**Hand pipette, 0.5 to 5 ml**

**Who needs it**
- Laboratory staff who measure out water-like liquids all day and change volume often.
- The product is an adjustable single-channel air-displacement pipette. Only a throw-away tip touches the sample.

**Volume**
- 0.5 to 5 ml, in steps of 10 µl or finer. The set volume is read directly, with no adding up.
- Error at most 40 µl at any setting.
- End to end in at most 20 turns, with at most 60 N·mm.
- The setting can be locked. Forcing it when locked, or at either end, does no harm.
- Users can trim by at least 40 µl each way for other liquids. The trim is shown and guarded, and the factory calibration stays untouched.

**In the hand**
- Thumb travel at most 17 mm, blow-out included.
- Filling takes at most 9 N. Blow-out takes at most 35 N, and at least twice the filling force where it begins.
- Tip ejection with at most 30 N.
- Finger support adjustable by at least 40° each way.
- At most 32 mm through where the hand closes, 250 mm long without tip, and 150 g.
- Withstands a 40 N thumb push at the end of travel.

**Must fit**
- Our 5 ml tip: 160 mm long, seated 10.5 mm deep on a cone 8.7 mm across at its end, widening 0.07 mm per mm. Its collar is 12.4 mm across.
- Our filter plug, 5.6 × 13 mm.

**Environment**
- Use at 15 to 40 °C; wiped with 70% ethanol.
- Autoclaved whole at 121 °C, filter removed.
- The lower end opens by hand for cleaning and greasing.

**Making**
- 20,000 a year.
- We are a laboratory-instrument maker with moulding, machining, assembly and a weighing room. Suppliers cover castings, pressings, springs, rubber, extrusions, printed parts and electronics.

**Design reasoning**

**What 40 µl means in millimetres**

The piston must sweep slightly more than 5 ml, because the liquid hanging in the tip stretches the air above it. In this tip 5 ml stands about 118 mm high. That is 1.2 kPa, or 1.15% of atmospheric pressure, on about 8.2 ml of air, so 0.09 ml is lost. At 0.5 ml the loss is about 0.03 ml. I therefore aim at a sweep of 5.10 ml.

Thumb travel fixes the bore. With 2.5 mm kept for blow-out, 14.5 mm of the allowed 17 mm remains, which needs a bore of at least 21.2 mm. I take 22.8 mm: 408 mm² × 12.5 mm = 5.10 ml, and 15 mm of travel in all. An error of 0.01 mm in a stop then costs 4.1 µl, so both stops must sit on one stiff piece.

**Choices weighed**

| Question | Chosen | Loses, and why |
|---|---|---|
| Bore | 22.8 mm | 20 mm: 16.2 mm stroke plus 2.5 is 18.7 mm, over the limit. 26 mm: 0.01 mm costs 5.3 µl, and everything round it grows |
| Which stop sets the volume | Upper | Lower: at 0.5 ml the piston would halt 11.25 mm higher, adding 4.6 ml of air above the sample |
| What the fingers turn | A wheel round the plunger | The button itself: a rolling thumb would shift the setting |
| Reading | Geared number rings | Micrometer scale: the user must add up turns. Electronics: a battery and display would have to survive the autoclave |
| User trim | Turn the upper stop's nut | Move the lower stop: the factory calibration would be lost |

**A stop that climbs a hollow screw**

The plunger rod, 3 mm, slides in a 7 mm tubular spindle with an M6 × 0.75 thread at its foot. A nut that cannot turn climbs this thread and is the upper stop. The range is 11.25 mm of nut travel, or 15 turns of about 300 µl. A 0.5 mm pitch would need 22.5 turns. A 1 mm pitch would make any rotary play a third more costly.

A leaf spring clicks on a 60-tooth wheel, 5 µl a click. At both ends a dog on a sleeve meets a dog on the nut flank to flank, so the thread cannot jam.

**Keeping the figures in step**

The spindle drives the units ring through 48:8 and 16:32 teeth, three times its own speed. The ring has 20 figures, so one passes per click. Three more rings follow through carry pinions. The rings are 14.8 mm across and run on the spindle itself, which keeps the counter inside the grip.

**Locked, forced or trimmed**

A slider drops three pointed teeth into the click wheel. The points turn a dial left between clicks to the nearest one. A spring-loaded face clutch between wheel and spindle slips at an estimated 100 N·mm, so neither the lock nor the end dogs see more.

The nut is keyed in a ring that a second slider holds at the back. With this slider held down, a wire hoop drags ring and nut round with the spindle: the counter moves and the stop does not. The ring swings 60° each way, which is 50 µl. A cover and a pick-out seal guard it.

Factory calibration is a separate M14 × 1 screw that carries the lower stop. One degree is 408/360 = 1.1 µl.

**What the thumb feels** (shear modulus 70 GPa)

- Return spring: 0.6 mm wire, 15 coils, 0.187 N/mm. It gives 4.1 N at rest and 6.4 N at the first stop. Seal drag, estimated at 1.3 N, makes 5.4 to 7.7 N.
- Blow-out spring: 0.9 mm wire, 3 coils, 3.9 N/mm, preloaded to 10.9 N. The force jumps from 7.7 to about 19 N, then rises to 29 N.
- Ejector spring: 4.1 to 7.9 N over 7 mm. The barrel's neck starts 3.5 mm above the tip. The other 3.5 mm strips a taper whose press is gone after 0.6 mm.

**The air seal**

A greased EPDM lip seal, 2.15 mm deep when free, is closed to 1.7 mm between gland and bore, a 21% squeeze. The piston's face follows the cylinder floor and stops 0.5 to 0.7 mm above it, to keep dead air small. An O-ring keeps the nose thread out of the airway.

**One frame for the load path**

The thumb pushes down on the axis while the finger holds up about 20 mm behind it: 40 N × 20 mm = 800 N·mm. The frame's two side posts have a section modulus of about 60 mm³ beside the lower bay. That is under 20 MPa even if the handle carries nothing. Glass-filled PPS, which breaks at about 190 MPa, stands this, and the steam.

**Materials and processes at 20,000 a year**

| Pieces | Material | Process and what it asks |
|---|---|---|
| Handle, front panel, bezel, ejector key, volume wheel, lock slider | PP-GF30 | Injection moulding; draft, even walls |
| Finger rest and cover, collar, barrel, button, offset seal and cover | PP | Injection moulding; cored roots |
| Frame, nuts, stop parts, offset ring, number rings, drive gear, clutch hub, cap | PPS-GF40 | Injection moulding, threads formed in the tool; the frame's 1 mm pin seats are drilled |
| Piston | PPS-GF40 | Moulded, then rim and gland turned, so no parting line crosses the seal |
| Cylinder | PVDF | Moulded with stock, then bored parallel |
| Pinions, lock pawl and wheel, clutch ring | PEEK | Injection moulding; teeth along the pull |
| Offset slider; windows | PPSU; PSU | Injection moulding; polished tool for windows |
| Piston seal | EPDM | Transfer moulding, parted off the lip |
| Spindle; nose cone | Stainless 303; 316 | Turning and milling; thread reliefs |
| Rods, pin | Stainless 304 | Cold heading or cut wire, rolled knurls |
| Coil springs | Stainless 304 | Coiling |
| Click spring; drag spring | Stainless 301 | Stamping; wire bending |

**Bought parts**

Tip, porous filter, 5 × 1 O-ring, 2 mm ball, E-clip for a 6 mm groove, 7 × 13 × 0.5 thrust washer and 3.2 × 8 × 0.5 rod washer.

**Building it from the spindle outwards**

1. Put stop sleeve, drag spring, nut and offset ring together and lay them in the frame. Add gear, rings, washer, click spring and lock wheel.
2. Press the spindle through from above, screw stop sleeve and nut onto it, and clip it. Set the rings to the stop's height, then add pinions and pin.
3. From below, fit plunger rod, calibration screw, blow-out sleeve, spring and seat.
4. Fit window and lock to the panel, hook it into the handle, and push the frame in from below.
5. Add ejector key, clutch, finger rest and neck nut. Snap on the wheel and press on the button.
6. Build the piston and cylinder unit on its cap and screw it in with the ejector spring and collar. Add barrel and filter.
7. Fit the offset slider at zero and snap in the bezel. Weigh deliveries, calibrate with the lower unit off, then fit seal and cover.

**Check against the brief**

- Range and steps: met, 0.5 to 5 ml by 5 µl, where 10 µl is allowed.
- Direct reading: four rings have a tick for each figure; the figures themselves aren't in the model yet and must be added.
- Error of 40 µl: to be tested. I expect about 5.01 ml at the top and 0.48 ml at the bottom before calibration. One screw shifts both, so the error must be shared between them, about 15 µl each. At 40 °C the PVDF bore's area is some 0.5% larger than at 20 °C, which adds about 25 µl at 5 ml and uses up the limit. Before release, calibration must favour the 5 ml end, or the bore must come down to about 22.7 mm to narrow the spread.
- Turns: met, 15 over the range and 15.8 from stop to stop, of 20 allowed.
- Dial torque: to be tested; estimate 24 to 36 N·mm.
- Lock and forcing: at 100 N·mm an end dog bears 21 N on 0.47 mm², or 45 MPa, and the lock's three teeth share 14 N, so the clutch protects both; slip torque to be tested.
- Trim: 50 µl each way for the 40 asked, guarded by cover and seal; the calibration screw stays untouched. The scale at the back has only ticks so far, which look alike at zero and at 25 µl, so figures must be added here too.
- Thumb travel: met, 15 mm at 5 ml and 15.3 mm with the dial at its upper stop, under 17 mm.
- Filling 7.7 N (limit 9), blow-out 19 to 29 N (limit 35), starting at 2.4 times the filling force (at least 2): within limits by calculation; seal drag to be tested.
- Ejection: to be tested; estimate 26 N at the tip's release.
- Finger support: met, 48° each way in nine places; 40° is asked.
- Size: met, 28.8 mm through the grip over the lock slider (limit 32), 224 mm long from the filter's end to the button (limit 250).
- Mass: met, 130 g without tip (limit 150).
- 40 N push: the frame's posts hold by the stress above; the whole path, from finger rest to lower stop, is to be tested.
- Tip and filter: the cone follows the given taper. The tip holds about 6.8 ml below it, so 5 ml stays clear of the filter.
- Ethanol and autoclave: materials chosen for both; repeated cycles to be tested.
- Opening by hand: barrel and cylinder unscrew; grip to be tested after autoclaving.

Weak spots still open: gear backlash can leave the highest ring up to a quarter of a figure behind; the carry pinions need closer teeth. Play in the nut's keying may cost about 2 µl; narrower slots in the offset ring would save up to half of it. Locking from between two clicks may take about 12 N, three times the usual push; steeper points on the pawl would ease it.

design.py (build123d, millimetres) builds the pieces and their assembly, and ends with product, the parts list, where each made piece names the folder of its shop programs. Its other words: bodies: what moves as one, the first standing still; joins: how the copies of a body hold; joints: a tree, each at 0 in the pose drawn; stops: copies that meet at the end of a range; couples: gears, screws, belts and cables; followers: pushed along until they touch; springs: their two ends; order: each copy with the way it comes from, and how far; show: about six seconds of the product at work; stands: false if it is held, hung or bolted down; prop: only held or worked on; pushed: stays until it is moved on; bends: pressed aside as the other moves; in_place: wound, tied or threaded where it sits; limbs: a latch, tab or flap that bends as part of its piece; yearly: how many are made in a year; spec: the ratings, loads, sizes and flows of such a product; turn: leaves its place by turning. Part 1 of 2:

FILE: design.py
from functools import cache
from math import asin, copysign, cos, degrees, radians, sin, sqrt

from build123d import *


DRAFT = 0.6
PRESS, LIGHT_PRESS, KNURL_L = 0.03, 0.015, 5  # knurled rods in plain and in glass-filled mouldings
UP = (Align.CENTER, Align.CENTER, Align.MIN)

# Metering: bore x stroke sweeps 5.10 ml, of which the liquid's weight takes 0.09 by stretching the air cushion
# (0.03 of 0.51 at the lowest setting); that leaves 300 ul a turn and 5 ul a click
BORE, STROKE, BLOW_OUT = 22.8, 12.5, 2.5
SPINDLE_THREAD, PITCH, CLICKS, TURNS = 6, 0.75, 60, 15
DOG_ANGLE, DOG_LAP, DOG_L = 15, 0.45, 2  # the end stops: half angle, and how deep they meet
CLICK, SPARE = 360 / CLICKS, 180 - 2 * DOG_ANGLE  # the dial runs past both ends of the range, for the offset
OVERRUN = PITCH * SPARE / 360
NUT_TRAVEL = TURNS * PITCH + OVERRUN

# Lower unit; heights are above the tip's point
TIP_L, TIP_CONE_L, TIP_COLLAR_L, TIP_RIBS = 160, 41, 15, 8
CONE_D, CONE_TAPER, CONE_DEPTH, CONE_PRESS = 8.7, 0.07, 10.5, 0.04
NOSE_Z, NOSE_D, NOSE_L = TIP_L - CONE_DEPTH, 9.6, 19
FINE, RELIEF_W, SHANK_D, SHANK_L, SHANK_RELIEF, AIRWAY = 0.75, 1.2, 8, 6.3, 6.9, 3  # M8 x 0.75
NOSE_AF, NOSE_FLATS, NIPPLE_D, NIPPLE_TOP, CORD, O_RING_Z = 8, (15, 18), 5, 8.7, 1, 7.25
FILTER_D, FILTER_L, FILTER_DEPTH = 5.6, 13, 10  # stands out, to be pulled
FILTER_BORE, FILTER_SEAT, FILTER_LAND = 5.8, 5.51, 1.5  # only a short land grips it
CYLINDER_Z, CYLINDER_L, BORE_END, MOUTH_D, LEAD_IN = NOSE_Z + NOSE_L, 31.5, 9.7, 23.8, 1.6
PISTON_Z, PISTON_D, PISTON_HEAD, PISTON_SOCKET, PISTON_BOSS = 193.7, 22.5, 5.4, 3, 12.5
GLAND_D, GLAND_Z, GLAND_W, SEAL_L, SEAL_STRETCH, SEAL_LIP = 19.4, 1.2, 3, 3.35, 0.15, 0.3
CAP_THREAD, CAP_SKIRT, CAP_SHOULDER, CAP_AF, CAP_WELL = 26, 5, 15, 22, 2.5
CAP_Z = CYLINDER_Z + CYLINDER_L - CAP_SKIRT
BARREL_Z, BARREL_L, BARREL_D, BARREL_THREAD, SPIGOT_L = 163.5, 50.5, 33, 30, 5.5
COLLAR_Z, COLLAR_TOP, COLLAR_CEILING, COLLAR_FLUTES = BARREL_Z + BARREL_L - SPIGOT_L, 19.5, 18, 56
EJECT = 7
FOOT = 229

# Handle; heights from here on are above its foot
HANDLE_L = 97.5
ROWS = [  # half width, front, back, fullness of front and back, at even steps from foot to top
    (13.7, 13.7, 13.7, 2.0, 2.0), (13.75, 13.8, 14.1, 2.0, 2.1), (13.7, 14.0, 14.1, 2.1, 2.15),
    (13.4, 14.2, 13.8, 2.2, 2.15), (13.1, 14.4, 13.5, 2.3, 2.1), (12.9, 14.5, 13.2, 2.35, 2.1),
    (12.8, 14.5, 13.0, 2.35, 2.0)]
SEAM = [(-16, 19.5), (-7.5, 25, 2.5), (-9.4, 48, 120), (-9.2, 81.5, 6), (16, 88.5)]  # panel's edge in side view
STEP_H, FOOT_BORE, ROOM_LOW, ROOM_TOP, DECK_T = 10, 12.6, 12.15, 11.35, 2
WINDOW_W, WINDOW_L, WINDOW_H, WINDOW_SEAT = 7.5, 22, 66, -12.6
SLIDER_W, SLIDER_L, SLIDER_H, SLIDER_BACK, SLIDER_CURVE, UNLOCK = 14, 7.5, 86, 14.25, 16, 2
TONGUE_W, TONGUE_T, TONGUE_H, TONGUE_END, PEG_D, PEG_X = 2, 1.5, 86.4, -10.9, 1.1, 2.8  # staked to the pawl
PAWL_FRONT, PAWL_T, KNOB_X, KNOB_R, KNOB_H, BUMP_R, KNOB_RIDE = -12.45, 1.7, 2.8, 0.85, 78.4, 0.55, 0.46
LEG_ROOT, LEG_DEPTH, PEG_H = TONGUE_H - 1.2, 2, TONGUE_H + TONGUE_T / 2
EAR_W, EAR_L = 2.4, 3.4  # the window's ears, which the frame's decks back up
BACK_Y, BEZEL_W, BEZEL_L, BEZEL_H, BEZEL_SEAT = 13, 16, 25, 22.5, 10.8
SCALE_W, SCALE_L, SCALE_H, PANE_T = 12.6, 6, 41.5, 1.1
HATCH_W, HATCH_LOW, HATCH_TOP, RELEASE, PIP_H, PIP_R = 8.3, 25.5, 36, 2.5, 29.3, 1.2
COVER_W, COVER_LOW, COVER_TOP, COVER_Y = 12, 27.8, 36.7, 11.9
RAIL_X, RAIL_T, RAIL_Y, RAIL_TOP, SNAP_TOP, HOOK_H, HOOK_W = 5.7, 0.9, 8.7, 37, 45.5, 30.8, 2.6
WING_X, WING_H, TRACK_Y, RELEASE_Y, RELEASE_H = 5.2, 23.5, 9.3, 8.25, 19  # the offset slider's track and spring

# Frame and what it carries
BOSS_H, BASE_THREAD, BASE_TOP, PLUG_L, FLANGE_H = -5, 14, 10.8, 7, 8
FRAME_FRONT, FRAME_TOP, NECK_THREAD, NECK_TOP, NECK_BORE, POST = -10.3, 95.3, 15, 108, 12.2, 5.4
WALL_Y, LIP_X, LIP_Y, LIP_H, LIP_TOP, MASK_Y, SLIT = 6.2, 4.3, 8.05, 29.5, 32.9, -7.7, 3.6
BAYS = [(9.3, 13.7, 51.4, WALL_Y), (8.55, 53.4, 78.6, MASK_Y), (8.55, 81, 93.3, 0)]  # half width, floor, ceiling, parting
OFFSET_BAY, COUNTER_BAY, LOCK_BAY = BAYS
FIRST_STOP, SEAT_H, SEAT_L, SEAT_FLOOR, LEDGE_H, SLEEVE_FLANGE, SLEEVE_GUIDE, SLEEVE_AF = 16, 2.7, 3.5, 1.7, 14.2, 1.2, 4.2, 8.8
CUP_H, CUP_L, CUP_THREAD_L, CUP_R = SEAT_H + SEAT_L, 9.2, 4, 6.2
ROD_D, HEAD_D, HEAD_T, ROD_L = 3, 6, 1.5, 110
HEAD_H = FIRST_STOP + STROKE
WASHER_T, ROD_COLLAR_D, ROD_COLLAR_T, ROD_COLLAR_Z = 0.5, 5, 1, FOOT + 0.7
NUT_H, NUT_L, NUT_R, NUT_FLOOR, NUT_SKIRT, NUT_KEY, NUT_KEY_R = HEAD_H + HEAD_T, 16.5, 4.1, 1.3, 2.2, 2, 6
SPINDLE_H, SPINDLE_L, SPINDLE_D, SPINDLE_BORE, FLAT = 32, 71.5, 7, 3.2, 3.05
STOP_H, STOP_L, STOP_HUB, STOP_R = 31.4, 19.8, 4, 6.6
THREAD_L, RELIEF_D, JOURNAL = STOP_H + STOP_L - SPINDLE_H, 5, SPINDLE_D / 2 + 0.05
DRAG_H, DRAG_WIRE, DRAG_R, DRAG_WRAP, DRAG_BEND, DRAG_KINK, DRAG_TAIL = 42.5, 0.6, 6.65, 270, 1.2, 80, 1.2
CLIP_GROOVE, CLIP_T, THRUST_H = 6, 0.7, COUNTER_BAY[2] - 0.2
CLIP_H = THRUST_H - WASHER_T - CLIP_T
RING_R, RING_PITCH, RING_L = 7.4, 5.4, 5.3
GEAR_TOP, DRUM_TOP, DISC_TOP, DRIVE_H, DRIVE_FACE = 1.2, 3.5, 4.4, COUNTER_BAY[1] + 0.05, 1.9
# Gears: teeth, root radius, and a tooth as (radius, half thickness)
RING_GEAR = (20, 5.2, [(5, 0.53), (5.6, 0.5), (6, 0.41), (6.4, 0.23)])  # module 0.6
CARRY_GEAR = (8, 1.65, [(1.4, 0.33), (2, 0.4), (2.4, 0.42), (2.7, 0.32), (3, 0.14)])
DRIVE_GEAR = (48, 6.72, [(6.6, 0.3), (7.1, 0.21), (7.4, 0.1)])  # module 0.3
LAY_IN = (8, 0.97, [(0.8, 0.22), (1.2, 0.25), (1.4, 0.18), (1.55, 0.08)])
LAY_OUT = (16, 2.33, [(2.2, 0.28), (2.8, 0.25), (3.1, 0.11)])  # module 0.35
UNITS_GEAR = (32, 5.15, [(5, 0.34), (5.6, 0.25), (5.95, 0.1)])
QUICK_GEAR = (40, 6.6, [(6.45, 0.3), (7, 0.21), (7.15, 0.14)])
QUICK_PINION = (8, 1.05, [(0.85, 0.19), (1.3, 0.24), (1.55, 0.17), (1.65, 0.09)])
PINION_Y, PIN_D, PIN_L, PIN_HOLE, PIN_KNURL = 8.4, 1, 29.5, 1.08, 1.05
PIN_H = LOCK_BAY[1] - PIN_L
RING_H = [DRIVE_H + DRIVE_FACE + 0.1 + k * RING_PITCH for k in range(4)]
LEAF_T, LEAF_BEND, LEAF_X, LEAF_W, LEAF_Y, LEAF_RISE, LEAF_PLATE = 0.15, 0.6, 2, 3.5, 8.8, 6.8, 11
LEAF_APEX, LEAF_FACE, LEAF_TAIL, LEAF_TURN = 7.37, 2.2, 1, 3 * CLICK
LOCK_H, LOCK_L, LOCK_FACE, LOCK_R, LOCK_ROOT = LOCK_BAY[1] + LEAF_T, 6.85, 2.5, 7.8, 7
CLUTCH_H, CLUTCH_L, CLUTCH_R, RAMPS, RAMP_W, RAMP_RISE = 97, 3.5, 5.9, 8, 2, 0.85
DRIVE_R, DRIVE_ANGLE, DRIVE_L = 4.85, 25, 10.8  # the clutch ring's legs in the lock wheel
HUB_H, HUB_FLANGE, HUB_L = CLUTCH_H + CLUTCH_L, 9, 17.5
ARM_W, ARM_R, BARB, BARB_H, BARB_L = 2.4, 4.8, 0.4, 105.4, 1.5  # the volume wheel's snap arms in the hub
NECK_NUT_LIP = HUB_H + HUB_FLANGE - HANDLE_L
SCALE_R, OFFSET_DRUM, OFFSET_WAIST = 9, HATCH_TOP + 2, (FIRST_STOP + 1.2, LIP_H + 0.3)
OFFSET_SWING = degrees(asin(LIP_Y / SCALE_R)) - CLICK / 2
POINT_W, POINT_L = 0.45, 0.7  # half width and length of the point on teeth that slide into mesh

# Top
KEY_IN, KEY_OUT, KEY_ANGLE, KEY_DROP = 11.75, 12.9, 47, 7
PUSH_D, PUSH_L, PUSH_R, PUSH_ANGLE = 2, 88, 10.3, 35  # ejector rods
PUSH_AT = [(s * PUSH_R * sin(radians(PUSH_ANGLE)), -PUSH_R * cos(radians(PUSH_ANGLE))) for s in (-1, 1)]
REST_R, REST_L, REST_BORE, REST_STEP, REST_PLACES, REST_GAP, LID_T = 11.5, 13.5, 8.85, 12, 9, 0.25, 1.5
REST_SWING = REST_STEP * (REST_PLACES - 1) / 2
HOOK_UNDER = [(12.9, REST_GAP), (15, 5), (20.5, 8.8), (25.5, 7.3), (27.8, 2), (28.5, -7)]  # radius, height
HOOK_OVER = [(21, REST_L), (27.5, 11.2), (31.2, 4), (32, -7)]
HOOK_EDGE = 1.8
LATCH_X, LATCH_Y, LATCH_W, LATCH_H = 3.4, 10.6, 1.2, 3  # the rest cover's legs
BALL_D, BALL_Y, DIMPLE_D, BALL_RISE, LUG_ANGLE, LUG_L = 2, 10.9, 1.7, 0.57, 13.5, 3
WHEEL_H, WHEEL_R, WHEEL_L, WHEEL_FLUTES = 111.4, 10.75, 8.8, 12
BUTTON_H, BUTTON_L, BUTTON_HEAD, BUTTON_R, STEM_R = 119, 22, 4.5, 8, 3.65

SPRINGS = {  # wire, outside, active coils, free length, fitted length
    "return": (0.6, 8, 15, 53.5, ROD_COLLAR_Z - WASHER_T - CAP_Z - CAP_WELL),
    "blow_out": (0.9, 8.8, 3, 11.4, LEDGE_H - SLEEVE_FLANGE - SEAT_H - SEAT_FLOOR),
    "ejector": (1.1, 21, 3, 24, COLLAR_Z + COLLAR_CEILING - CAP_Z - CAP_SHOULDER),
    "clutch": (0.9, 9.4, 4, 13.4, CLUTCH_H - LOCK_H - LOCK_L + 0.5),
    "detent": (0.4, 2.2, 12, 10.5, 9),
    "slider": (0.3, 2.2, 14, 11, 9)}
DETENT_H = BALL_RISE + 0.6
PISTON_ROD_L, ROD_COLLAR_H = (z - PISTON_Z - PISTON_SOCKET for z in (FOOT + HEAD_H, ROD_COLLAR_Z))


def outline(plane, *points):
    """A closed sketch through (u, v) or (u, v, corner radius)."""
    with BuildSketch(plane) as sketch:
        Polygon(*[p[:2] for p in points], align=None)
        for u, v, radius in (p for p in points if len(p) == 3):
            fillet(sketch.vertices().sort_by_distance((u, v, 0))[0], radius)
    return sketch.sketch


def profile(*points):
    """The half section (r, z) of a round piece."""
    return outline(Plane.XZ, *points)


def facing(y):
    """An upright plane at y, with x and height as its axes; it looks to the front."""
    return Plane.XZ.offset(-y)


def wedge(z, half_angle, toward=-90):
    """A sector about the axis, reaching past the handle."""
    corners = [(30 * cos(radians(toward + a)), 30 * sin(radians(toward + a))) for a in (-half_angle, 0, half_angle)]
    return outline(Plane.XY.offset(z), (0, 0), *corners)


def wedges(z, half_angle, toward):
    """Two opposite sectors, kept apart at the axis."""
    with BuildSketch(Plane.XY.offset(z)) as sketch:
        for angle in spaced(2, toward):
            add(wedge(0, half_angle, angle))
        Circle(2, mode=Mode.SUBTRACT)
    return sketch.sketch


def pointed_teeth(flank, point, end, angles, draft=0):
    """Teeth of (radius, half thickness) between two heights, pointed at the first, so that they find the gaps of their mates."""
    w, shoulder = POINT_W, point + copysign(POINT_L, end - point)
    with BuildPart() as tooth:
        extrude(outline(Plane.XY.offset(end), *[(r, -t) for r, t in flank], *flank[::-1]), point - end, taper=draft)
        extrude(outline(Plane.YZ.offset(flank[0][0]), (0, point), (w, shoulder), (w, end), (-w, end), (-w, shoulder)), 2,
                both=True, mode=Mode.INTERSECT)
    return [tooth.part.rotate(Axis.Z, angle) for angle in angles]


def catch(tip, toward, point, end):
    """Three teeth that reach in to a radius, and slide between a wheel's teeth with their pointed ends first."""
    return pointed_teeth([(tip, 0.11), (tip + 1.25, 0.41)], point, end, [toward + k * CLICK for k in (-1, 0, 1)])


def gear(z, teeth, root, tooth, angles=None):
    """A disc with its teeth, or with those at the given angles. A wheel has a gap toward its pinion, which has a tooth there."""
    with BuildSketch(Plane.XY.offset(z)) as sketch:
        Circle(root)
        with Locations(*[Rot(0, 0, angle) for angle in angles or spaced(teeth, 180 / teeth if root > JOURNAL else 0)]):
            Polygon(*[(r, -w) for r, w in tooth], *tooth[::-1], align=None)
    return sketch.sketch


def hexagon(z, across):
    with BuildSketch(Plane.XY.offset(z)) as sketch:
        RegularPolygon(across / 2, 6, major_radius=False)
    return sketch.sketch


def pair(sketch, length):
    """A feature extruded both ways from its sketch, and its twin on the other side."""
    with BuildPart() as twins:
        extrude(sketch, length / 2, both=True)
        mirror(about=Plane.YZ)
    return twins.part


def spaced(count, first=0):
    return [first + k * 360 / count for k in range(count)]


def keyed_hole(length):
    """A hole that is tight on the spindle and its flat, with a lead-in at the top."""
    r = (SPINDLE_D - PRESS) / 2
    with BuildPart() as hole:
        Cylinder(r, length, align=UP)
        split(bisect_by=Plane.YZ.offset(FLAT), keep=Keep.BOTTOM)
        with Locations((0, 0, length - 0.7)):
            Cone(FLAT - 0.05, r + 0.2, 0.7, align=UP)
    return hole.part


def make_washer(bore, outside):
    with BuildPart() as washer:
        Cylinder(outside / 2, WASHER_T, align=UP)
        Hole(bore / 2)
    return washer.part


def make_spring(name):
    wire, outside, _, _, fitted = SPRINGS[name]
    with BuildPart() as spring:
        Cylinder(outside / 2, fitted, align=UP)
        Hole(outside / 2 - wire)
    return spring.part


def make_pin(d, length):
    with BuildPart() as pin:
        Cylinder(d / 2, length, align=UP)
        chamfer(pin.edges().filter_by(GeomType.CIRCLE), d / 10)
    return pin.part


# ---------------------------------------------------------------- lower unit

def cone_r(height):
    return (CONE_D + CONE_TAPER * height) / 2


def make_tip():
    collar, press = TIP_L - TIP_COLLAR_L, CONE_PRESS / 2
    with BuildPart() as tip:
        revolve(profile((0.55, 0), (1, 0), (4.6, TIP_CONE_L, 60), (4.9, collar), (5.45, TIP_L), (4.95, TIP_L),
                        (cone_r(CONE_DEPTH - 0.5) - press, TIP_L - 0.5), (cone_r(-1) - press, NOSE_Z - 1),
                        (4.1, TIP_CONE_L, 60)))
        with BuildPart(mode=Mode.PRIVATE) as rib:
            extrude(outline(Plane.XZ, (4.6, collar), (5.9, collar + 0.5), (6.2, TIP_L), (5.1, TIP_L)), 0.3, both=True)
        with PolarLocations(0, TIP_RIBS):
            add(rib.part)
    return tip.part


def make_nose_cone():
    # Screws into the cylinder up to its shoulder; an O-ring on the nipple keeps the thread out of the airway
    shank, relief, nipple, land = SHANK_D / 2, SHANK_RELIEF / 2, NIPPLE_D / 2, FILTER_DEPTH - FILTER_LAND
    end, top = NOSE_L + SHANK_L, NOSE_L + NIPPLE_TOP
    with BuildPart() as nose:
        revolve(profile((FILTER_BORE / 2, 0), (cone_r(0), 0, 0.5), (NOSE_D / 2, (NOSE_D - CONE_D) / CONE_TAPER),
                        (NOSE_D / 2, NOSE_L), (relief, NOSE_L), (relief, NOSE_L + RELIEF_W), (shank, NOSE_L + RELIEF_W),
                        (shank, end - 0.5), (shank - 0.5, end), (nipple, end), (nipple, top - 0.5), (nipple - 0.25, top),
                        (AIRWAY / 2, top), (AIRWAY / 2, FILTER_DEPTH), (FILTER_SEAT / 2, FILTER_DEPTH), (FILTER_SEAT / 2, land),
                        (FILTER_BORE / 2, land - 0.5)))
        low, high = NOSE_FLATS
        with Locations((0, 0, low)), GridLocations(0, NOSE_AF + 2, 1, 2):  # for a spanner
            Box(NOSE_D, 2, high - low, align=UP, mode=Mode.SUBTRACT)
    return nose.part


def make_o_ring():
    with BuildPart() as ring:
        Torus((NIPPLE_D + CORD) / 2, CORD / 2)
    return ring.part


def make_filter():
    with BuildPart() as plug:
        Cylinder(FILTER_D / 2, FILTER_L, align=UP)
    return plug.part


def make_cylinder():
    # The metering bore, with a smooth mouth for the seal and a floor that drains into the airway
    thread, shank, nipple = CAP_THREAD / 2, SHANK_D / 2, NIPPLE_D / 2
    gland, lip = nipple + 0.8 * CORD, O_RING_Z + 0.65
    with BuildPart() as cylinder:
        with BuildSketch(), PolarLocations(8.7, 6):  # ribs brace the boss, and give a grip
            Rectangle(6.6, 1.1)
        extrude(amount=8, taper=-DRAFT)
        Cone(7, 11.5, 8, align=UP, mode=Mode.INTERSECT)
        revolve(profile((shank, 0), (6.1, 0), (6.2, 7), (thread - 0.25, 7.7, 1.2), (thread, CYLINDER_L - CAP_SKIRT - 1),
                        (thread, CYLINDER_L - 0.4), (thread - 0.4, CYLINDER_L), (MOUTH_D / 2, CYLINDER_L),
                        (BORE / 2, CYLINDER_L - LEAD_IN), (BORE / 2, BORE_END, 0.4), (BORE / 2 - 0.5, BORE_END),
                        (nipple + 0.05, NIPPLE_TOP), (nipple + 0.05, lip), (gland, lip), (gland, SHANK_L + 0.4),
                        (gland + 0.2, SHANK_L + 0.2), (shank, SHANK_L + 0.2)))
    return cylinder.part


def make_piston():
    # Its face follows the cylinder's floor, which leaves little dead air
    r, gland, socket = PISTON_D / 2, GLAND_D / 2, (ROD_D - LIGHT_PRESS) / 2
    with BuildPart() as piston:
        revolve(profile((0, -0.8), (2.5, -0.8), (9.5, 0), (r - 0.4, 0), (r, 0.4), (r, GLAND_Z), (gland, GLAND_Z),
                        (gland, GLAND_Z + GLAND_W), (r, GLAND_Z + GLAND_W), (r, PISTON_HEAD), (8.2, PISTON_HEAD), (8.1, 1.6, 0.5),
                        (3, 1.2, 0.5), (2.88, PISTON_BOSS - 0.8), (2.4, PISTON_BOSS), (socket, PISTON_BOSS),
                        (socket, PISTON_SOCKET), (0, PISTON_SOCKET)))
    return piston.part


def make_piston_rod():
    # The return spring lifts it by a washer under its collar, on the dry side of the seal
    with BuildPart() as rod:
        add(make_pin(ROD_D, PISTON_ROD_L))
        r, top = ROD_COLLAR_D / 2, ROD_COLLAR_H + ROD_COLLAR_T
        revolve(profile((0, ROD_COLLAR_H), (r, ROD_COLLAR_H, 0.3), (r, top, 0.3), (0, top)))
    return rod.part


def make_piston_seal():
    # Drawn free; in the bore it is squeezed 21 %, and suction presses its greased lip harder. The gland's flanks
    # squeeze its heel 10 %, so that it cannot shuttle
    heel, lip = GLAND_D / 2 - SEAL_STRETCH, BORE / 2 + SEAL_LIP
    with BuildPart() as seal:
        revolve(profile((heel, 0), (10.85, 0), (lip, 2.2), (lip, 2.45), (11.05, 2.65), (10.35, 1.1), (10.2, SEAL_L), (heel, SEAL_L)))
    return seal.part


def make_cylinder_cap():
    # Screws over the cylinder and into the frame, by its hexagon; the return spring stands in its well
    thread, stud, neck = CAP_THREAD / 2, BASE_THREAD / 2, FOOT + BOSS_H - CAP_Z
    well, step, deck = SPRINGS["return"][1] / 2 + 0.25, CAP_SKIRT + 1.3, CAP_SHOULDER - 2
    with BuildPart() as cap:
        extrude(hexagon(step, CAP_AF), CAP_SHOULDER - step)
        Hole(10)
        revolve(profile((thread, 0), (thread + 1.1, 0), (thread + 1.1, step), (10.5, step), (10.5, CAP_SHOULDER), (9, CAP_SHOULDER),
                        (stud, CAP_SHOULDER + 2), (stud, neck - 2.5), (8.7, neck - 1.2), (8.7, neck), (stud, neck),
                        (stud, neck + PLUG_L - 0.5), (stud - 0.5, neck + PLUG_L), (well + 0.32, neck + PLUG_L), (well, CAP_WELL),
                        (3.35, CAP_WELL), (3.35, CAP_WELL - 1.2), (5.5, CAP_WELL - 1.2), (5.7, deck, 0.8), (9.35, deck, 0.8),
                        (9.5, CAP_SKIRT), (thread, CAP_SKIRT)))
        with Locations((3.35, 0, 0)):  # vents the room above the piston
            Cylinder(0.55, CAP_WELL + 1, align=UP, mode=Mode.SUBTRACT)
    return cap.part


def make_ejector_barrel():
    thread, floor = BARREL_THREAD / 2, BARREL_L - SPIGOT_L - 0.5
    with BuildPart() as barrel:
        revolve(profile((5, 0), (6.4, 0, 0.4), (6.5, 2.8, 0.5), (14.35, 3.3, 4.5), (16.05, 30, 300), (BARREL_D / 2, BARREL_L),
                        (thread, BARREL_L), (thread, floor), (14.4, floor - 0.6), (14.25, 29), (13.05, 4.7, 3.2),
                        (5.1, 4.3, 0.5)))
        with Locations((0, 0, 4.5)), PolarLocations(11.2, 4):  # ribs hold it while the thread's core unscrews
            Box(3, 1, 2.5, align=UP)
    return barrel.part


def make_ejector_collar():
    thread, r, top = BARREL_THREAD / 2, BARREL_D / 2, FOOT + FLANGE_H - COLLAR_Z
    with BuildPart() as collar:
        revolve(profile((13.5, 0), (thread - 0.3, 0), (thread, 0.3), (thread, SPIGOT_L), (r, SPIGOT_L),
                        (r - 0.2, COLLAR_TOP, 4), (10.8, COLLAR_TOP), (10.7, top), (9.05, top),
                        (9.2, COLLAR_CEILING), (13.3, COLLAR_CEILING, 2)))
        with Locations((0, 0, SPIGOT_L + 0.6)), PolarLocations(r + 0.15, COLLAR_FLUTES):
            Cone(0.55, 0.75, 14, align=UP, mode=Mode.SUBTRACT)
        with Locations((0, 0, COLLAR_TOP)), PolarLocations(10.6, 4, 15):  # guide ribs
            Cone(0.8, 0.65, 8, align=UP)
    return collar.part


# ---------------------------------------------------------------- handle and panel

def section(height, width, front, back, full_front, full_back):
    points = []
    for angle in map(radians, spaced(24)):
        depth, power = (back, 2 / full_back) if cos(angle) > 0 else (front, 2 / full_front)
        u, v = -sin(angle), cos(angle)
        reach = (abs(u / width) ** (2 / power) + abs(v / depth) ** (2 / power)) ** (-power / 2)
        points.append((reach * u, reach * v, height))
    return Face(Wire(Edge.make_spline(points, periodic=True, parameters=list(range(25)))))


@cache
def grip():
    """The outer body that handle, panel and window share."""
    with BuildPart() as body:
        loft([section(k * HANDLE_L / (len(ROWS) - 1), *row) for k, row in enumerate(ROWS)])
    return body.part


def room(top):
    """The inside of handle and panel, up to a height."""
    r = ROOM_LOW + (ROOM_TOP - ROOM_LOW) * (top - STEP_H) / (HANDLE_L - DECK_T - STEP_H)
    return profile((0, 0), (FOOT_BORE + 0.1, 0), (FOOT_BORE, STEP_H), (ROOM_LOW, STEP_H), (r, top), (0, top))


def panel_side():
    """All that lies on the panel's side of the seam."""
    return outline(Plane.YZ, *SEAM, (40, 95), (40, 130), (-40, 130), (-40, 15))


def bezel_outline(y, gap=0):
    x, low, top = BEZEL_W / 2 - gap, BEZEL_H + gap, BEZEL_H + BEZEL_L - gap
    return outline(facing(y), (-x, low, 5.5 - gap), (x, low, 5.5 - gap), (x, top, 3.5 - gap), (-x, top, 3.5 - gap))


def make_handle():
    with BuildPart() as handle:
        add(grip())
        revolve(room(HANDLE_L), mode=Mode.SUBTRACT)
        extrude(panel_side(), 20, both=True, mode=Mode.SUBTRACT)
        with BuildPart(mode=Mode.PRIVATE) as scoop:  # the flatter back, which ends in a crescent
            revolve(profile((23.5, 14), (22, BEZEL_H - 0.5), (22, 49), (23, 64), (26, 64), (26, 14)), revolution_arc=70)
        add(scoop.part.moved(Location((0, BACK_Y - 22, 0), (0, 0, 55))), mode=Mode.SUBTRACT)
        extrude(bezel_outline(BEZEL_SEAT), -4, mode=Mode.SUBTRACT)
        with BuildPart(mode=Mode.SUBTRACT):
            extrude(bezel_outline(BEZEL_SEAT), 2)
            Box(2 * (RAIL_X + RAIL_T + 0.1), 30, 120, mode=Mode.INTERSECT)
    return handle.part


def key_pocket():
    """Room in the panel's top for the ejector key, open upward."""
    floor = HANDLE_L - KEY_DROP - EJECT
    with BuildPart() as pocket:
        extrude(wedge(floor, KEY_ANGLE + 1.5), 20, taper=-DRAFT)
        revolve(profile((0, floor), (KEY_OUT + 0.1, floor), (KEY_OUT + 0.3, floor + 20), (0, floor + 20)), mode=Mode.INTERSECT)
    return pocket.part


def make_front_panel():
    with BuildPart() as panel:
        add(grip())
        revolve(room(HANDLE_L - DECK_T), mode=Mode.SUBTRACT)
        extrude(panel_side(), 20, both=True, mode=Mode.INTERSECT)
        with BuildPart():  # tab behind the handle's wall
            revolve(profile((10.8, 19.5), (11.75, 19.5), (12.03, 22), (12.03, 23), (12.6, 23), (12.6, 25), (10.8, 24)))
            extrude(wedge(17, 12), 10, mode=Mode.INTERSECT)
        add(key_pocket(), mode=Mode.SUBTRACT)
        with BuildSketch(Plane.XY.offset(HANDLE_L)):  # the frame's neck and its keys
            Circle(NECK_THREAD / 2 + 0.15)
            Rectangle(17.5, 3.2)
        extrude(amount=-DECK_T, mode=Mode.SUBTRACT)
        with BuildPart():  # stop lugs and dimples for the finger rest
            revolve(profile((9, HANDLE_L - 1), (10.1, HANDLE_L - 1), (10.1, HANDLE_L + LUG_L), (9, HANDLE_L + LUG_L)))
            extrude(wedges(HANDLE_L, LUG_ANGLE, 0), LUG_L, both=True, mode=Mode.INTERSECT)
        with Locations((0, 0, HANDLE_L - DIMPLE_D / 2)):
            with PolarLocations(BALL_Y, REST_PLACES, 90 - REST_SWING, 2 * REST_SWING, endpoint=True):
                Cone(0, DIMPLE_D / 2, DIMPLE_D / 2, align=UP, mode=Mode.SUBTRACT)
        with BuildPart(mode=Mode.SUBTRACT):  # shallow bed for the lock slider
            with BuildSketch(facing(-11)), Locations((0, SLIDER_H + (SLIDER_L + UNLOCK) / 2)):
                RectangleRounded(SLIDER_W + 0.5, SLIDER_L + UNLOCK + 0.5, 2.2)
            extrude(amount=5)
            with Locations((0, SLIDER_CURVE - SLIDER_BACK, SLIDER_H)):
                Cylinder(SLIDER_CURVE - 0.1, 24, mode=Mode.SUBTRACT)
        with BuildSketch(facing(-10)):
            with Locations((0, WINDOW_H)):
                RectangleRounded(WINDOW_W, WINDOW_L, 1.5)
            with Locations((0, TONGUE_H + (TONGUE_T + UNLOCK) / 2)), GridLocations(2 * PEG_X, 0, 2, 1):
                Rectangle(TONGUE_W + 0.2, TONGUE_T + UNLOCK)
        extrude(amount=6, mode=Mode.SUBTRACT)
        with BuildSketch(facing(WINDOW_SEAT)), Locations((0, WINDOW_H)):
            RectangleRounded(WINDOW_W + 2.4, WINDOW_L, 1.5)
            Rectangle(EAR_W + 0.2, WINDOW_L + 2 * EAR_L + 0.4)
        extrude(amount=-3, mode=Mode.SUBTRACT)
        with BuildSketch(facing(PAWL_FRONT - 0.25)):  # the pawl's track, with a bump each side
            with Locations((0, KNOB_H + 2.2)):
                Rectangle(2 * (KNOB_X + KNOB_R) + 0.1, 6.5)
            with Locations((0, KNOB_H + UNLOCK / 2)), GridLocations(2 * (KNOB_X + KNOB_R + BUMP_R - KNOB_RIDE), 0, 2, 1):
                Circle(BUMP_R, mode=Mode.SUBTRACT)
        extrude(amount=-3, mode=Mode.SUBTRACT)
    return panel.part


def make_window():
    with BuildPart() as window:
        with BuildSketch(facing(WINDOW_SEAT)), Locations((0, WINDOW_H)):
            RectangleRounded(WINDOW_W - 0.1, WINDOW_L - 0.1, 1.5)
        extrude(amount=3)
        add(grip(), mode=Mode.INTERSECT)
        with BuildSketch(facing(WINDOW_SEAT)), Locations((0, WINDOW_H)):
            RectangleRounded(WINDOW_W + 2.3, WINDOW_L - 0.1, 1.5)
        extrude(amount=-1.1)
        with BuildSketch(facing(WINDOW_SEAT)), Locations((0, WINDOW_H)), GridLocations(0, WINDOW_L + EAR_L - 1, 1, 2):
            Rectangle(EAR_W, EAR_L + 1)
        extrude(amount=WINDOW_SEAT - FRAME_FRONT + 0.2)
    return window.part


def pegs(y, d):
    with BuildSketch(facing(y)) as sketch, Locations((-PEG_X, PEG_H), (PEG_X, PEG_H)):
        Circle(d / 2)
    return sketch.sketch


def make_lock_slider(staked=True):
    front, curve = SLIDER_BACK, SLIDER_CURVE
    with BuildPart() as slider:
        with BuildSketch(facing(-12)), Locations((0, SLIDER_H + SLIDER_L / 2)):
            RectangleRounded(SLIDER_W, SLIDER_L, 2)
        extrude(amount=5)
        with Locations((0, curve - front, SLIDER_H - 1)):
            Cylinder(curve + 1.1, 10, align=UP, mode=Mode.INTERSECT)
            Cylinder(curve, 10, align=UP, mode=Mode.SUBTRACT)
        fillet(slider.faces().filter_by(GeomType.CYLINDER).sort_by(Axis.Y)[0].edges(), 0.5)
        with BuildSketch(facing(-front - 0.6)), Locations((0, SLIDER_H + SLIDER_L / 2)), GridLocations(0, 1.6, 1, 4):
            SlotOverall(3.2, 0.7)
        extrude(amount=0.8)
        with BuildSketch(facing(TONGUE_END)), Locations((-PEG_X, PEG_H), (PEG_X, PEG_H)):
            Rectangle(TONGUE_W, TONGUE_T)
        extrude(amount=front + 0.3 + TONGUE_END)
        extrude(pegs(TONGUE_END, PEG_D), -PAWL_T - (0 if staked else 1.5))
        if staked:
            extrude(pegs(TONGUE_END + PAWL_T, 1.8), -0.55)
    return slider.part


def make_lock_pawl():
    # Teeth for the lock wheel, and two tapered spring legs whose knobs ride over the panel's bumps. The frame's deck
    # backs the legs and a pad bears behind the panel, so that the slider cannot tip
    back, low = TONGUE_END + PAWL_T, LOCK_H + LOCK_L - 1.7
    with BuildPart() as pawl:
        with BuildSketch(facing(PAWL_FRONT)):
            with Locations((0, LEG_ROOT + 0.55)):
                Rectangle(2 * KNOB_X + 1.2, 1.1)
            with Locations((-KNOB_X, KNOB_H), (KNOB_X, KNOB_H)):
                Circle(KNOB_R)
                Polygon((-0.36, 0), (0.36, 0), (0.6, LEG_ROOT - KNOB_H), (-0.6, LEG_ROOT - KNOB_H), align=None)
        extrude(amount=-LEG_DEPTH)
        with BuildSketch(facing(TONGUE_END)), Locations((0, PEG_H)):
            Rectangle(2 * PEG_X + 2.4, 2 * (PEG_H - LEG_ROOT))
        extrude(amount=-PAWL_T)
        extrude(pegs(TONGUE_END, PEG_D + 0.1), -PAWL_T, mode=Mode.SUBTRACT)
        with BuildSketch(facing(TONGUE_END)), Locations((0, LEG_ROOT + 1.45)):
            Rectangle(2.4, 2.9)
        extrude(amount=KEY_OUT + TONGUE_END)
        with BuildSketch(facing(back)), Locations((0, low + 1.2)):
            Rectangle(2.7, 2.8)
        extrude(amount=back + LOCK_R + 0.3)
        add(catch(LOCK_ROOT + 0.2, -90, low, low + 2.4))
    return pawl.part


# ---------------------------------------------------------------- offset bay at the back

def hatch_outline(y, grow=0):
    x, low = HATCH_W / 2 + grow, HATCH_LOW - grow
    return outline(facing(y), (-x, low, 2.5), (x, low, 2.5), (x, HATCH_TOP), (-x, HATCH_TOP))


def cover_outline(gap=0):
    x, low, top = COVER_W / 2 + gap, COVER_LOW - gap, COVER_TOP + gap
    return outline(facing(COVER_Y), (-x, low, 1), (x, low, 1), (x, top, 1.5), (-x, top, 1.5))


def seal_tab(gap=0):
    with BuildSketch(facing(BEZEL_SEAT)) as sketch, Locations((-4.85, COVER_LOW + 1.1)):
        RectangleRounded(1.7 + 2 * gap, 1.6 + 2 * gap, 0.3)
    return sketch.sketch


def make_offset_bezel():
    x, rail, hook = BEZEL_W / 2, RAIL_X + RAIL_T, HOOK_H - 0.1
    with BuildPart() as bezel:
        extrude(bezel_outline(BEZEL_SEAT, 0.08), BEZEL_SEAT - BACK_Y)
        crown = [(-x - 1, 9), (x + 1, 9), (x + 1, 11), (x - 1.2, BACK_Y), (1.2 - x, BACK_Y), (-x - 1, 11)]
        extrude(outline(Plane.XY, *crown), 60, mode=Mode.INTERSECT)
        for opening in (hatch_outline(BEZEL_SEAT), seal_tab(0.1), cover_outline(0.1)):
            extrude(opening, -3, mode=Mode.SUBTRACT)
        with Locations((0, BEZEL_SEAT, hook)):  # slots for the cover's hooks
            Box(2 * RAIL_X, 3, HOOK_W + 0.2, align=UP, mode=Mode.SUBTRACT)
        add(make_scale_window(), mode=Mode.SUBTRACT)
        with Locations((0, BACK_Y, SCALE_H + SCALE_L / 2 + 0.9)):  # index
            Box(0.4, 0.5, 0.9, mode=Mode.SUBTRACT)
        with BuildSketch(facing(BACK_Y)), Locations((0, SCALE_H)):
            RectangleRounded(SCALE_W - 1.2, SCALE_L - 1.2, 1.4)
        extrude(amount=3, mode=Mode.SUBTRACT)
        # A toe goes behind the handle's wall; two rails take the cover's hooks, and end in arms that snap in
        with Locations((0, BEZEL_SEAT + 0.45, BEZEL_H)):
            Box(5, 0.9, 1.6)
        add(pair(outline(Plane.YZ.offset(RAIL_X + RAIL_T / 2), (BEZEL_SEAT, hook), (BEZEL_SEAT, RAIL_TOP), (9.75, RAIL_TOP),
                         (9.75, SNAP_TOP), (8, SNAP_TOP), (8, RAIL_TOP - 1.5), (RAIL_Y, RAIL_TOP - 3), (RAIL_Y, hook)), RAIL_T))
        add(pair(outline(Plane.XY.offset(SNAP_TOP - 1), (rail, 9.75), (rail, 8), (rail + 0.55, 9.1), (rail + 0.55, 9.35)), 2))
    return bezel.part


def make_scale_window():
    # Dovetailed, so that the bezel moulded round it holds it both ways
    with BuildPart() as pane:
        with BuildSketch(facing(BACK_Y)), Locations((0, SCALE_H)):
            RectangleRounded(SCALE_W, SCALE_L, 2)
        extrude(amount=PANE_T, taper=-15)
    return pane.part


def make_offset_slider():
    # Held down, it frees the offset ring. Its wings run between the frame's track and the bezel
    x, low, face, top = HATCH_W / 2 - 0.1, PIP_H - 0.5, BEZEL_SEAT - 0.1, OFFSET_DRUM - 0.3
    waist, below, above = HATCH_W / 2 + 0.25, HOOK_H - 0.3, HOOK_H + HOOK_W + RELEASE + 0.3
    side = [(WING_X, WING_H, 1.2), (WING_X, below), (waist, below), (waist, above), (WING_X, above), (WING_X, top)]
    with BuildPart() as slider:
        extrude(outline(facing(face), *side, *[(-u, *rest) for u, *rest in side[::-1]]), face - TRACK_Y - 0.1)
        extrude(outline(facing(face), (-x, HATCH_TOP - 1.3), (x, HATCH_TOP - 1.3), (x, HATCH_TOP), (-x, HATCH_TOP)), -1.1)
        extrude(outline(facing(face), (-x, low, 1.5), (x, low, 1.5), (x, low + 2), (-x, low + 2)), -0.9)  # ledge for a nail
        with BuildSketch(facing(face)), Locations((0, PIP_H)):
            Circle(PIP_R)
        extrude(amount=-1.1)
        with Locations((0, RELEASE_Y + 0.3, RELEASE_H + SPRINGS["slider"][4])):  # tab on the spring
            Box(1.2, 2.6, 1.3, align=UP)
        add(catch(SCALE_R - 0.75, 90, top, top - 2))
    return slider.part


def make_offset_seal():
    """Blocks the offset slider until it is picked out by its tab."""
    with BuildPart() as seal:
        extrude(hatch_outline(BEZEL_SEAT, 0.03), -1)
        split(bisect_by=Plane.XY.offset(PIP_H - 0.6), keep=Keep.BOTTOM)
        extrude(seal_tab(), -1)
        with BuildSketch(facing(BEZEL_SEAT)), Locations((0, PIP_H)):
            Circle(PIP_R + 0.1)
        extrude(amount=-1, mode=Mode.SUBTRACT)
    return seal.part


def make_offset_cover():
    """Lies in the bezel's recess, and is prised out by its notch."""
    leg, barb = RAIL_X - 0.05, RAIL_X + 0.3
    with BuildPart() as cover:
        extrude(cover_outline(), COVER_Y - BACK_Y)
        with Locations((0, COVER_Y, COVER_LOW)):
            Box(3.5, 0.8, 1.6, mode=Mode.SUBTRACT)
        hook = [(leg - 0.7, COVER_Y), (leg - 0.7, RAIL_Y - 1), (leg - 0.1, RAIL_Y - 1), (barb, RAIL_Y - 0.35), (barb, RAIL_Y - 0.22),
                (leg, RAIL_Y), (leg, COVER_Y)]
        add(pair(outline(Plane.XY.offset(HOOK_H + HOOK_W / 2), *hook), HOOK_W))
    return cover.part


def make_offset_ring():
    """Keys the stop nut. Freed, it goes round with the spindle, a tooth and a tick a click: the counter moves and the stop
    does not. It runs on the calibration screw and the stop sleeve."""
    foot, teeth, rim, cup = OFFSET_BAY[1] + 0.05, HATCH_TOP - 0.5, SCALE_H + 2, STOP_H - 0.4
    (low, high), tube, root = OFFSET_WAIST, WALL_Y - 0.25, SCALE_R - 0.9
    with BuildPart() as ring:
        revolve(profile((7, high), (SCALE_R - 0.09, high), (SCALE_R, OFFSET_DRUM), (7, OFFSET_DRUM)))
        # This half flange meets the frame at the scale's last ticks, where the slider stands under a gap
        extrude(wedge(high, 90 - CLICK / 2, 90), OFFSET_DRUM - high, mode=Mode.SUBTRACT)
        revolve(profile((CUP_R + 0.08, foot), (7.35, foot), (7.4, low), (tube, low), (tube, high), (7.75, high), (7.82, teeth),
                        (root, teeth), (root + 0.03, OFFSET_DRUM), (SCALE_R, OFFSET_DRUM), (SCALE_R - 0.1, rim), (7.15, rim),
                        (7.1, DRAG_H - 0.7), (STOP_R + 0.15, DRAG_H - 0.7), (STOP_R + 0.05, cup), (NUT_R + 0.3, cup),
                        (NUT_R + 0.15, FIRST_STOP), (CUP_R + 0.06, FIRST_STOP)))
        flank = [(root - 0.1, 0.31), (root + 0.85, 0.12)]
        add(pointed_teeth(flank, teeth, OFFSET_DRUM, spaced(CLICKS, CLICK / 2)[1:CLICKS // 2 - 1], DRAFT))
        with Locations((0, 0, FIRST_STOP)):  # parallel slots for the nut's keys
            Box(2 * NUT_KEY_R + 0.3, NUT_KEY + 0.12, STOP_H - FIRST_STOP, align=UP, mode=Mode.SUBTRACT)
        for side in (-1, 1):  # notches for the drag spring's tails
            extrude(wedge(DRAG_H - 0.7, 7, side * 40 - 90), 3, mode=Mode.SUBTRACT)
        for count, length in ((21, 1.5), (5, 2.5)):  # every fifth tick is long
            with Locations((0, 0, rim)), PolarLocations(SCALE_R, count, 90 - 10 * CLICK, 20 * CLICK, endpoint=True):
                Box(0.6, 0.35, 2 * length, mode=Mode.SUBTRACT)
    return ring.part


def make_drag_spring():
    # Grips the stop sleeve with about 8 N mm, and takes the freed offset ring along by its tails
    with BuildPart() as spring:
        with BuildLine() as path:
            wrap = CenterArc((0, 0), DRAG_R, 90 - DRAG_WRAP / 2, DRAG_WRAP)
            for end, way in ((0, -1), (1, 1)):
                kink = JernArc(wrap @ end, way * (wrap % end), DRAG_BEND, -way * DRAG_KINK)
                tail = Line(kink @ 1, kink @ 1 + DRAG_TAIL * (kink % 1))
        with BuildSketch(Plane(tail @ 1, z_dir=tail % 1)):
            Circle(DRAG_WIRE / 2)
        sweep(path=path.wire())
    return spring.part


# ---------------------------------------------------------------- frame and stroke

def frame_bore(start):
    """The spindle's bearings and the clutch's chamber."""
    bore, step = NECK_BORE / 2, LOCK_BAY[2] - 1
    return profile((0, start), (JOURNAL, start), (JOURNAL, step), (bore - 0.03, step), (bore + 0.15, NECK_TOP), (0, NECK_TOP))


def bay(half, floor, ceiling, parting):
    """The room between two decks, which opens to front and back."""
    with BuildPart() as space:
        with BuildSketch(facing(parting)), Locations((0, (floor + ceiling) / 2)):
            Rectangle(2 * half, ceiling - floor)
        extrude(amount=22, both=True, taper=-DRAFT)
    return space.part


def slider_track():
    """Stands on the lowest deck: it guides the offset slider, bears the finger's push and seats the spring."""
    floor, stop, top = OFFSET_BAY[1] - 0.5, WING_H - RELEASE, RELEASE_H + SPRINGS["slider"][4] + 0.1
    pocket, x = SPRINGS["slider"][1] + 0.25, WING_X + 1.2
    with BuildPart() as track:
        extrude(outline(Plane.XY.offset(floor), (-x, WALL_Y), (x, WALL_Y), (x - 0.1, 10), (WING_X, 10.6), (-WING_X, 10.6), (0.1 - x, 10)),
                LIP_H - floor)
        with Locations((0, TRACK_Y + 1, stop)):
            Box(2 * WING_X + 0.12, 2, 20, align=UP, mode=Mode.SUBTRACT)
        with Locations((0, RELEASE_Y + 1, RELEASE_H)):
            Box(pocket, pocket + 2, top - RELEASE_H, align=UP, mode=Mode.SUBTRACT)
            Box(1.45, pocket + 2, 20, align=UP, mode=Mode.SUBTRACT)
        with Locations((0, (LIP_Y + TRACK_Y) / 2, LIP_H)):
            Box(2 * LIP_X, TRACK_Y - LIP_Y, LIP_TOP - LIP_H, align=UP)
        add(bay(LIP_X, floor - 1, OFFSET_WAIST[0] + 0.3, WALL_Y), mode=Mode.SUBTRACT)  # room for the ring's foot
    return track.part


def counter_mask():
    """Stands before the rings: its slit shows one column of figures, over an index."""
    low, high, sill = COUNTER_BAY[1] - 0.5, COUNTER_BAY[2] + 0.5, RING_H[0] - 0.2
    with BuildPart() as mask:
        extrude(outline(facing(MASK_Y), (-4.5, low), (4.5, low), (4.5, high), (-4.5, high)), 1.2)
        extrude(outline(facing(MASK_Y), (-SLIT / 2, sill), (-0.7, sill), (0, sill + 1.3), (0.7, sill), (SLIT / 2, sill),
                        (SLIT / 2, CLIP_H - 0.5), (-SLIT / 2, CLIP_H - 0.5)), 1.2, mode=Mode.SUBTRACT)
    return mask.part


def make_frame(drilled=True):
    base, deck = BASE_THREAD / 2, OFFSET_BAY[1]
    posts = outline(Plane.XY, (-16, 0.3 - POST), (0, -0.35 - POST), (16, 0.3 - POST), (16, POST - 0.3), (0, POST + 0.35), (-16, POST - 0.3))
    with BuildPart() as frame:
        revolve(profile((0, BOSS_H), (8.8, BOSS_H), (8.8, FLANGE_H), (FOOT_BORE - 0.1, FLANGE_H), (FOOT_BORE - 0.1, STEP_H),
                        (ROOM_LOW - 0.3, STEP_H), (9, STEP_H + 0.2), (9, deck - 2.1), (ROOM_LOW - 0.15, deck - 1.9),
                        (ROOM_TOP - 0.1, FRAME_TOP - 0.2), (0, FRAME_TOP)))
        for half, *levels in BAYS:
            with BuildPart(mode=Mode.SUBTRACT):
                add(bay(15, *levels))
                extrude(posts, NECK_TOP, mode=Mode.SUBTRACT)
                add(bay(half, *levels))
        add([slider_track(), counter_mask()])
        with Locations((0, MASK_Y + 7, THRUST_H)):  # flat seat for the thrust washer
            Box(10, 14, 1, align=UP)
        with Locations((0, 0, LOCK_BAY[2] - 1)), GridLocations(0, 2 * (6.3 + 3), 1, 2):
            Box(24, 6, 5, align=UP, mode=Mode.SUBTRACT)
        with Locations((0, FRAME_FRONT - 2, STEP_H + 1)):
            Box(24, 4, 90, align=UP, mode=Mode.SUBTRACT)
        with Locations((0, 0, LOCK_BAY[2] + 0.1)):
            Cylinder(NECK_THREAD / 2, NECK_TOP - LOCK_BAY[2] - 0.1, align=UP)
        with Locations((0, -LOCK_ROOT - 1.1, LOCK_BAY[2])):  # lets the pawl's teeth pass
            Box(2.6, 2, 20, align=UP, mode=Mode.SUBTRACT)
        with Locations((0, 0, FRAME_TOP - 0.5)):  # keys in the panel's deck
            Box(17.2, 3, 2.4, align=UP)
        revolve(profile((0, BOSS_H), (base, BOSS_H), (base, BASE_TOP), (CUP_R + 0.05, BASE_TOP), (CUP_R + 0.05, deck + 0.5),
                        (0, deck + 0.5)), mode=Mode.SUBTRACT)
        revolve(frame_bore(OFFSET_BAY[2] - 1), mode=Mode.SUBTRACT)
        if drilled:
            with Locations((0, PINION_Y, PIN_H - 1)):  # the pinions' pin holds by its knurl in the upper deck
                Cylinder(PIN_D / 2, PIN_L + 1, align=UP, mode=Mode.SUBTRACT)
        with BuildSketch(Plane.XY.offset(STEP_H + 1)), Locations(*[(x, y - 2) for x, y in PUSH_AT]):
            SlotCenterToCenter(4, PUSH_D + 0.3, rotation=90)
        extrude(amount=LOCK_BAY[1] - STEP_H, mode=Mode.SUBTRACT)
        with Locations(*[(x, y, STEP_H) for x, y in PUSH_AT]):
            Cylinder(PUSH_D / 2 + 0.12, 5, mode=Mode.SUBTRACT)
    return frame.part


def make_calibration_screw():
    """Carries the first stop. For lasting calibration, a 3 mm key in the blow-out sleeve turns it, 1.1 ul a degree,
    while the offset scale stays at zero."""
    r = BASE_THREAD / 2
    with BuildPart() as screw:
        revolve(profile((3.35, 0), (r, 0), (r, CUP_THREAD_L), (CUP_R, CUP_THREAD_L), (CUP_R, CUP_L - 0.3), (CUP_R - 0.3, CUP_L), (3.35, CUP_L)))
        extrude(hexagon(0, SLEEVE_AF + 0.45), LEDGE_H - CUP_H, taper=DRAFT, mode=Mode.SUBTRACT)
    return screw.part


def make_spring_seat():
    """Screws into the frame under the blow-out spring, and locks the calibration screw; its post is the second stop."""
    r, post = BASE_THREAD / 2, LEDGE_H - SLEEVE_GUIDE - BLOW_OUT - SEAT_H
    with BuildPart() as seat:
        revolve(profile((1.85, 0), (r, 0), (r, SEAT_L), (4.7, SEAT_L), (4.65, SEAT_FLOOR), (3.3, SEAT_FLOOR), (3.25, post),
                        (1.9, post)))
        with GridLocations(9.2, 0, 2, 1):  # for a pin spanner
            Hole(0.75)
    return seat.part

def make_blow_out_sleeve():
    nose = FIRST_STOP - LEDGE_H
    with BuildPart() as sleeve:
        revolve(profile((0, -SLEEVE_GUIDE), (3.25, -SLEEVE_GUIDE), (3.3, 0), (3.15, 0), (3.1, nose - 0.4), (2.8, nose), (0, nose)))
        extrude(hexagon(0, SLEEVE_AF), -SLEEVE_FLANGE)
        extrude(hexagon(-SLEEVE_GUIDE, ROD_D + 0.28), SLEEVE_GUIDE + nose, taper=DRAFT, mode=Mode.SUBTRACT)
    return sleeve.part


def make_plunger_rod():
    with BuildPart() as rod:
        revolve(profile((0, 0), (HEAD_D / 2, 0, 0.4), (HEAD_D / 2, HEAD_T, 0.4), (ROD_D / 2, HEAD_T, 0.2),
                        (ROD_D / 2, ROD_L - 0.5), (ROD_D / 2 - 0.2, ROD_L), (0, ROD_L)))
    return rod.part


def dog(inner, outer, low, high, toward):
    with BuildPart() as block:
        revolve(profile((inner, low), (outer, low), (outer, high), (inner, high)), revolution_arc=2 * DOG_ANGLE)
    return block.part.rotate(Axis.Z, toward - DOG_ANGLE)


def make_stop_nut():
    """The upper stop, with two keys for the offset ring and a dog for the stop sleeve."""
    thread = SPINDLE_THREAD / 2
    with BuildPart() as nut:
        with Locations((0, 0, -NUT_SKIRT)):
            Cylinder(NUT_R, NUT_SKIRT + NUT_L, align=UP)
            Box(2 * NUT_KEY_R, NUT_KEY, 2.5, align=UP)
        add(dog(thread, STOP_R - 1.3, NUT_L - DOG_L, NUT_L, 0))
        revolve(profile((0, -NUT_SKIRT), (3.25, -NUT_SKIRT), (3.2, 0), (1.75, 0), (1.75, NUT_FLOOR), (thread, NUT_FLOOR),
                        (thread, NUT_L), (0, NUT_L)), mode=Mode.SUBTRACT)
    return nut.part


def dog_window():
    """Between the stop sleeve's two dogs."""
    top = NUT_H + NUT_L - STOP_H
    return dog(NUT_R + 0.15, STOP_R + 1, top - DOG_L - NUT_TRAVEL + DOG_LAP, top + OVERRUN - DOG_LAP, 180)


def make_stop_sleeve():
    """Turns with the spindle; at each end of the range a dog meets the nut's, flank on flank, so that nothing screws tight.
    It sits on the nut's own thread, which keeps the dogs in step."""
    hub, groove, floor = STOP_L - STOP_HUB, DRAG_H - STOP_H, DRAG_R - DRAG_WIRE / 2
    with BuildPart() as sleeve:
        revolve(profile((STOP_R - 1, 0), (STOP_R - 0.3, 0), (STOP_R, 0.5), (STOP_R, groove - 0.4), (floor, groove - 0.35),
                        (floor, groove + 0.35), (STOP_R, groove + 0.4), (STOP_R, hub + 1.4), (5, hub + 1.6), (5, STOP_L),
                        (SPINDLE_THREAD / 2, STOP_L), (SPINDLE_THREAD / 2, hub), (STOP_R - 1.15, hub)))
        add(dog(NUT_R + 0.15, STOP_R - 0.6, 0, hub, 180))
        add(dog_window(), mode=Mode.SUBTRACT)
    return sleeve.part


def make_spindle():
    # A tube, in which the greased plunger rod slides
    r, thread, groove = SPINDLE_D / 2, SPINDLE_THREAD / 2, CLIP_H - SPINDLE_H
    with BuildPart() as spindle:
        revolve(profile((SPINDLE_BORE / 2, 0), (thread - 0.4, 0), (thread, 0.4), (thread, THREAD_L - RELIEF_W),
                        (RELIEF_D / 2, THREAD_L - RELIEF_W), (RELIEF_D / 2, THREAD_L), (r, THREAD_L), (r, groove - 0.05),
                        (CLIP_GROOVE / 2, groove - 0.05), (CLIP_GROOVE / 2, groove + CLIP_T), (r, groove + CLIP_T),
                        (r, SPINDLE_L - 0.4), (r - 0.4, SPINDLE_L), (SPINDLE_BORE / 2, SPINDLE_L)))
        split(bisect_by=Plane.YZ.offset(FLAT), keep=Keep.BOTTOM)
    return spindle.part


def make_e_clip():
    with BuildPart() as clip:
        with BuildSketch():
            Circle(6)
            Circle(CLIP_GROOVE / 2, mode=Mode.SUBTRACT)
            Rectangle(7, 5.3, align=(Align.MIN, Align.CENTER), mode=Mode.SUBTRACT)
        extrude(amount=CLIP_T)
    return clip.part


# ---------------------------------------------------------------- counter, lock and clutch

def make_drive_gear():
    with BuildPart() as wheel:
        extrude(gear(0, *DRIVE_GEAR), DRIVE_FACE)
        add(keyed_hole(DRIVE_FACE), mode=Mode.SUBTRACT)
    return wheel.part
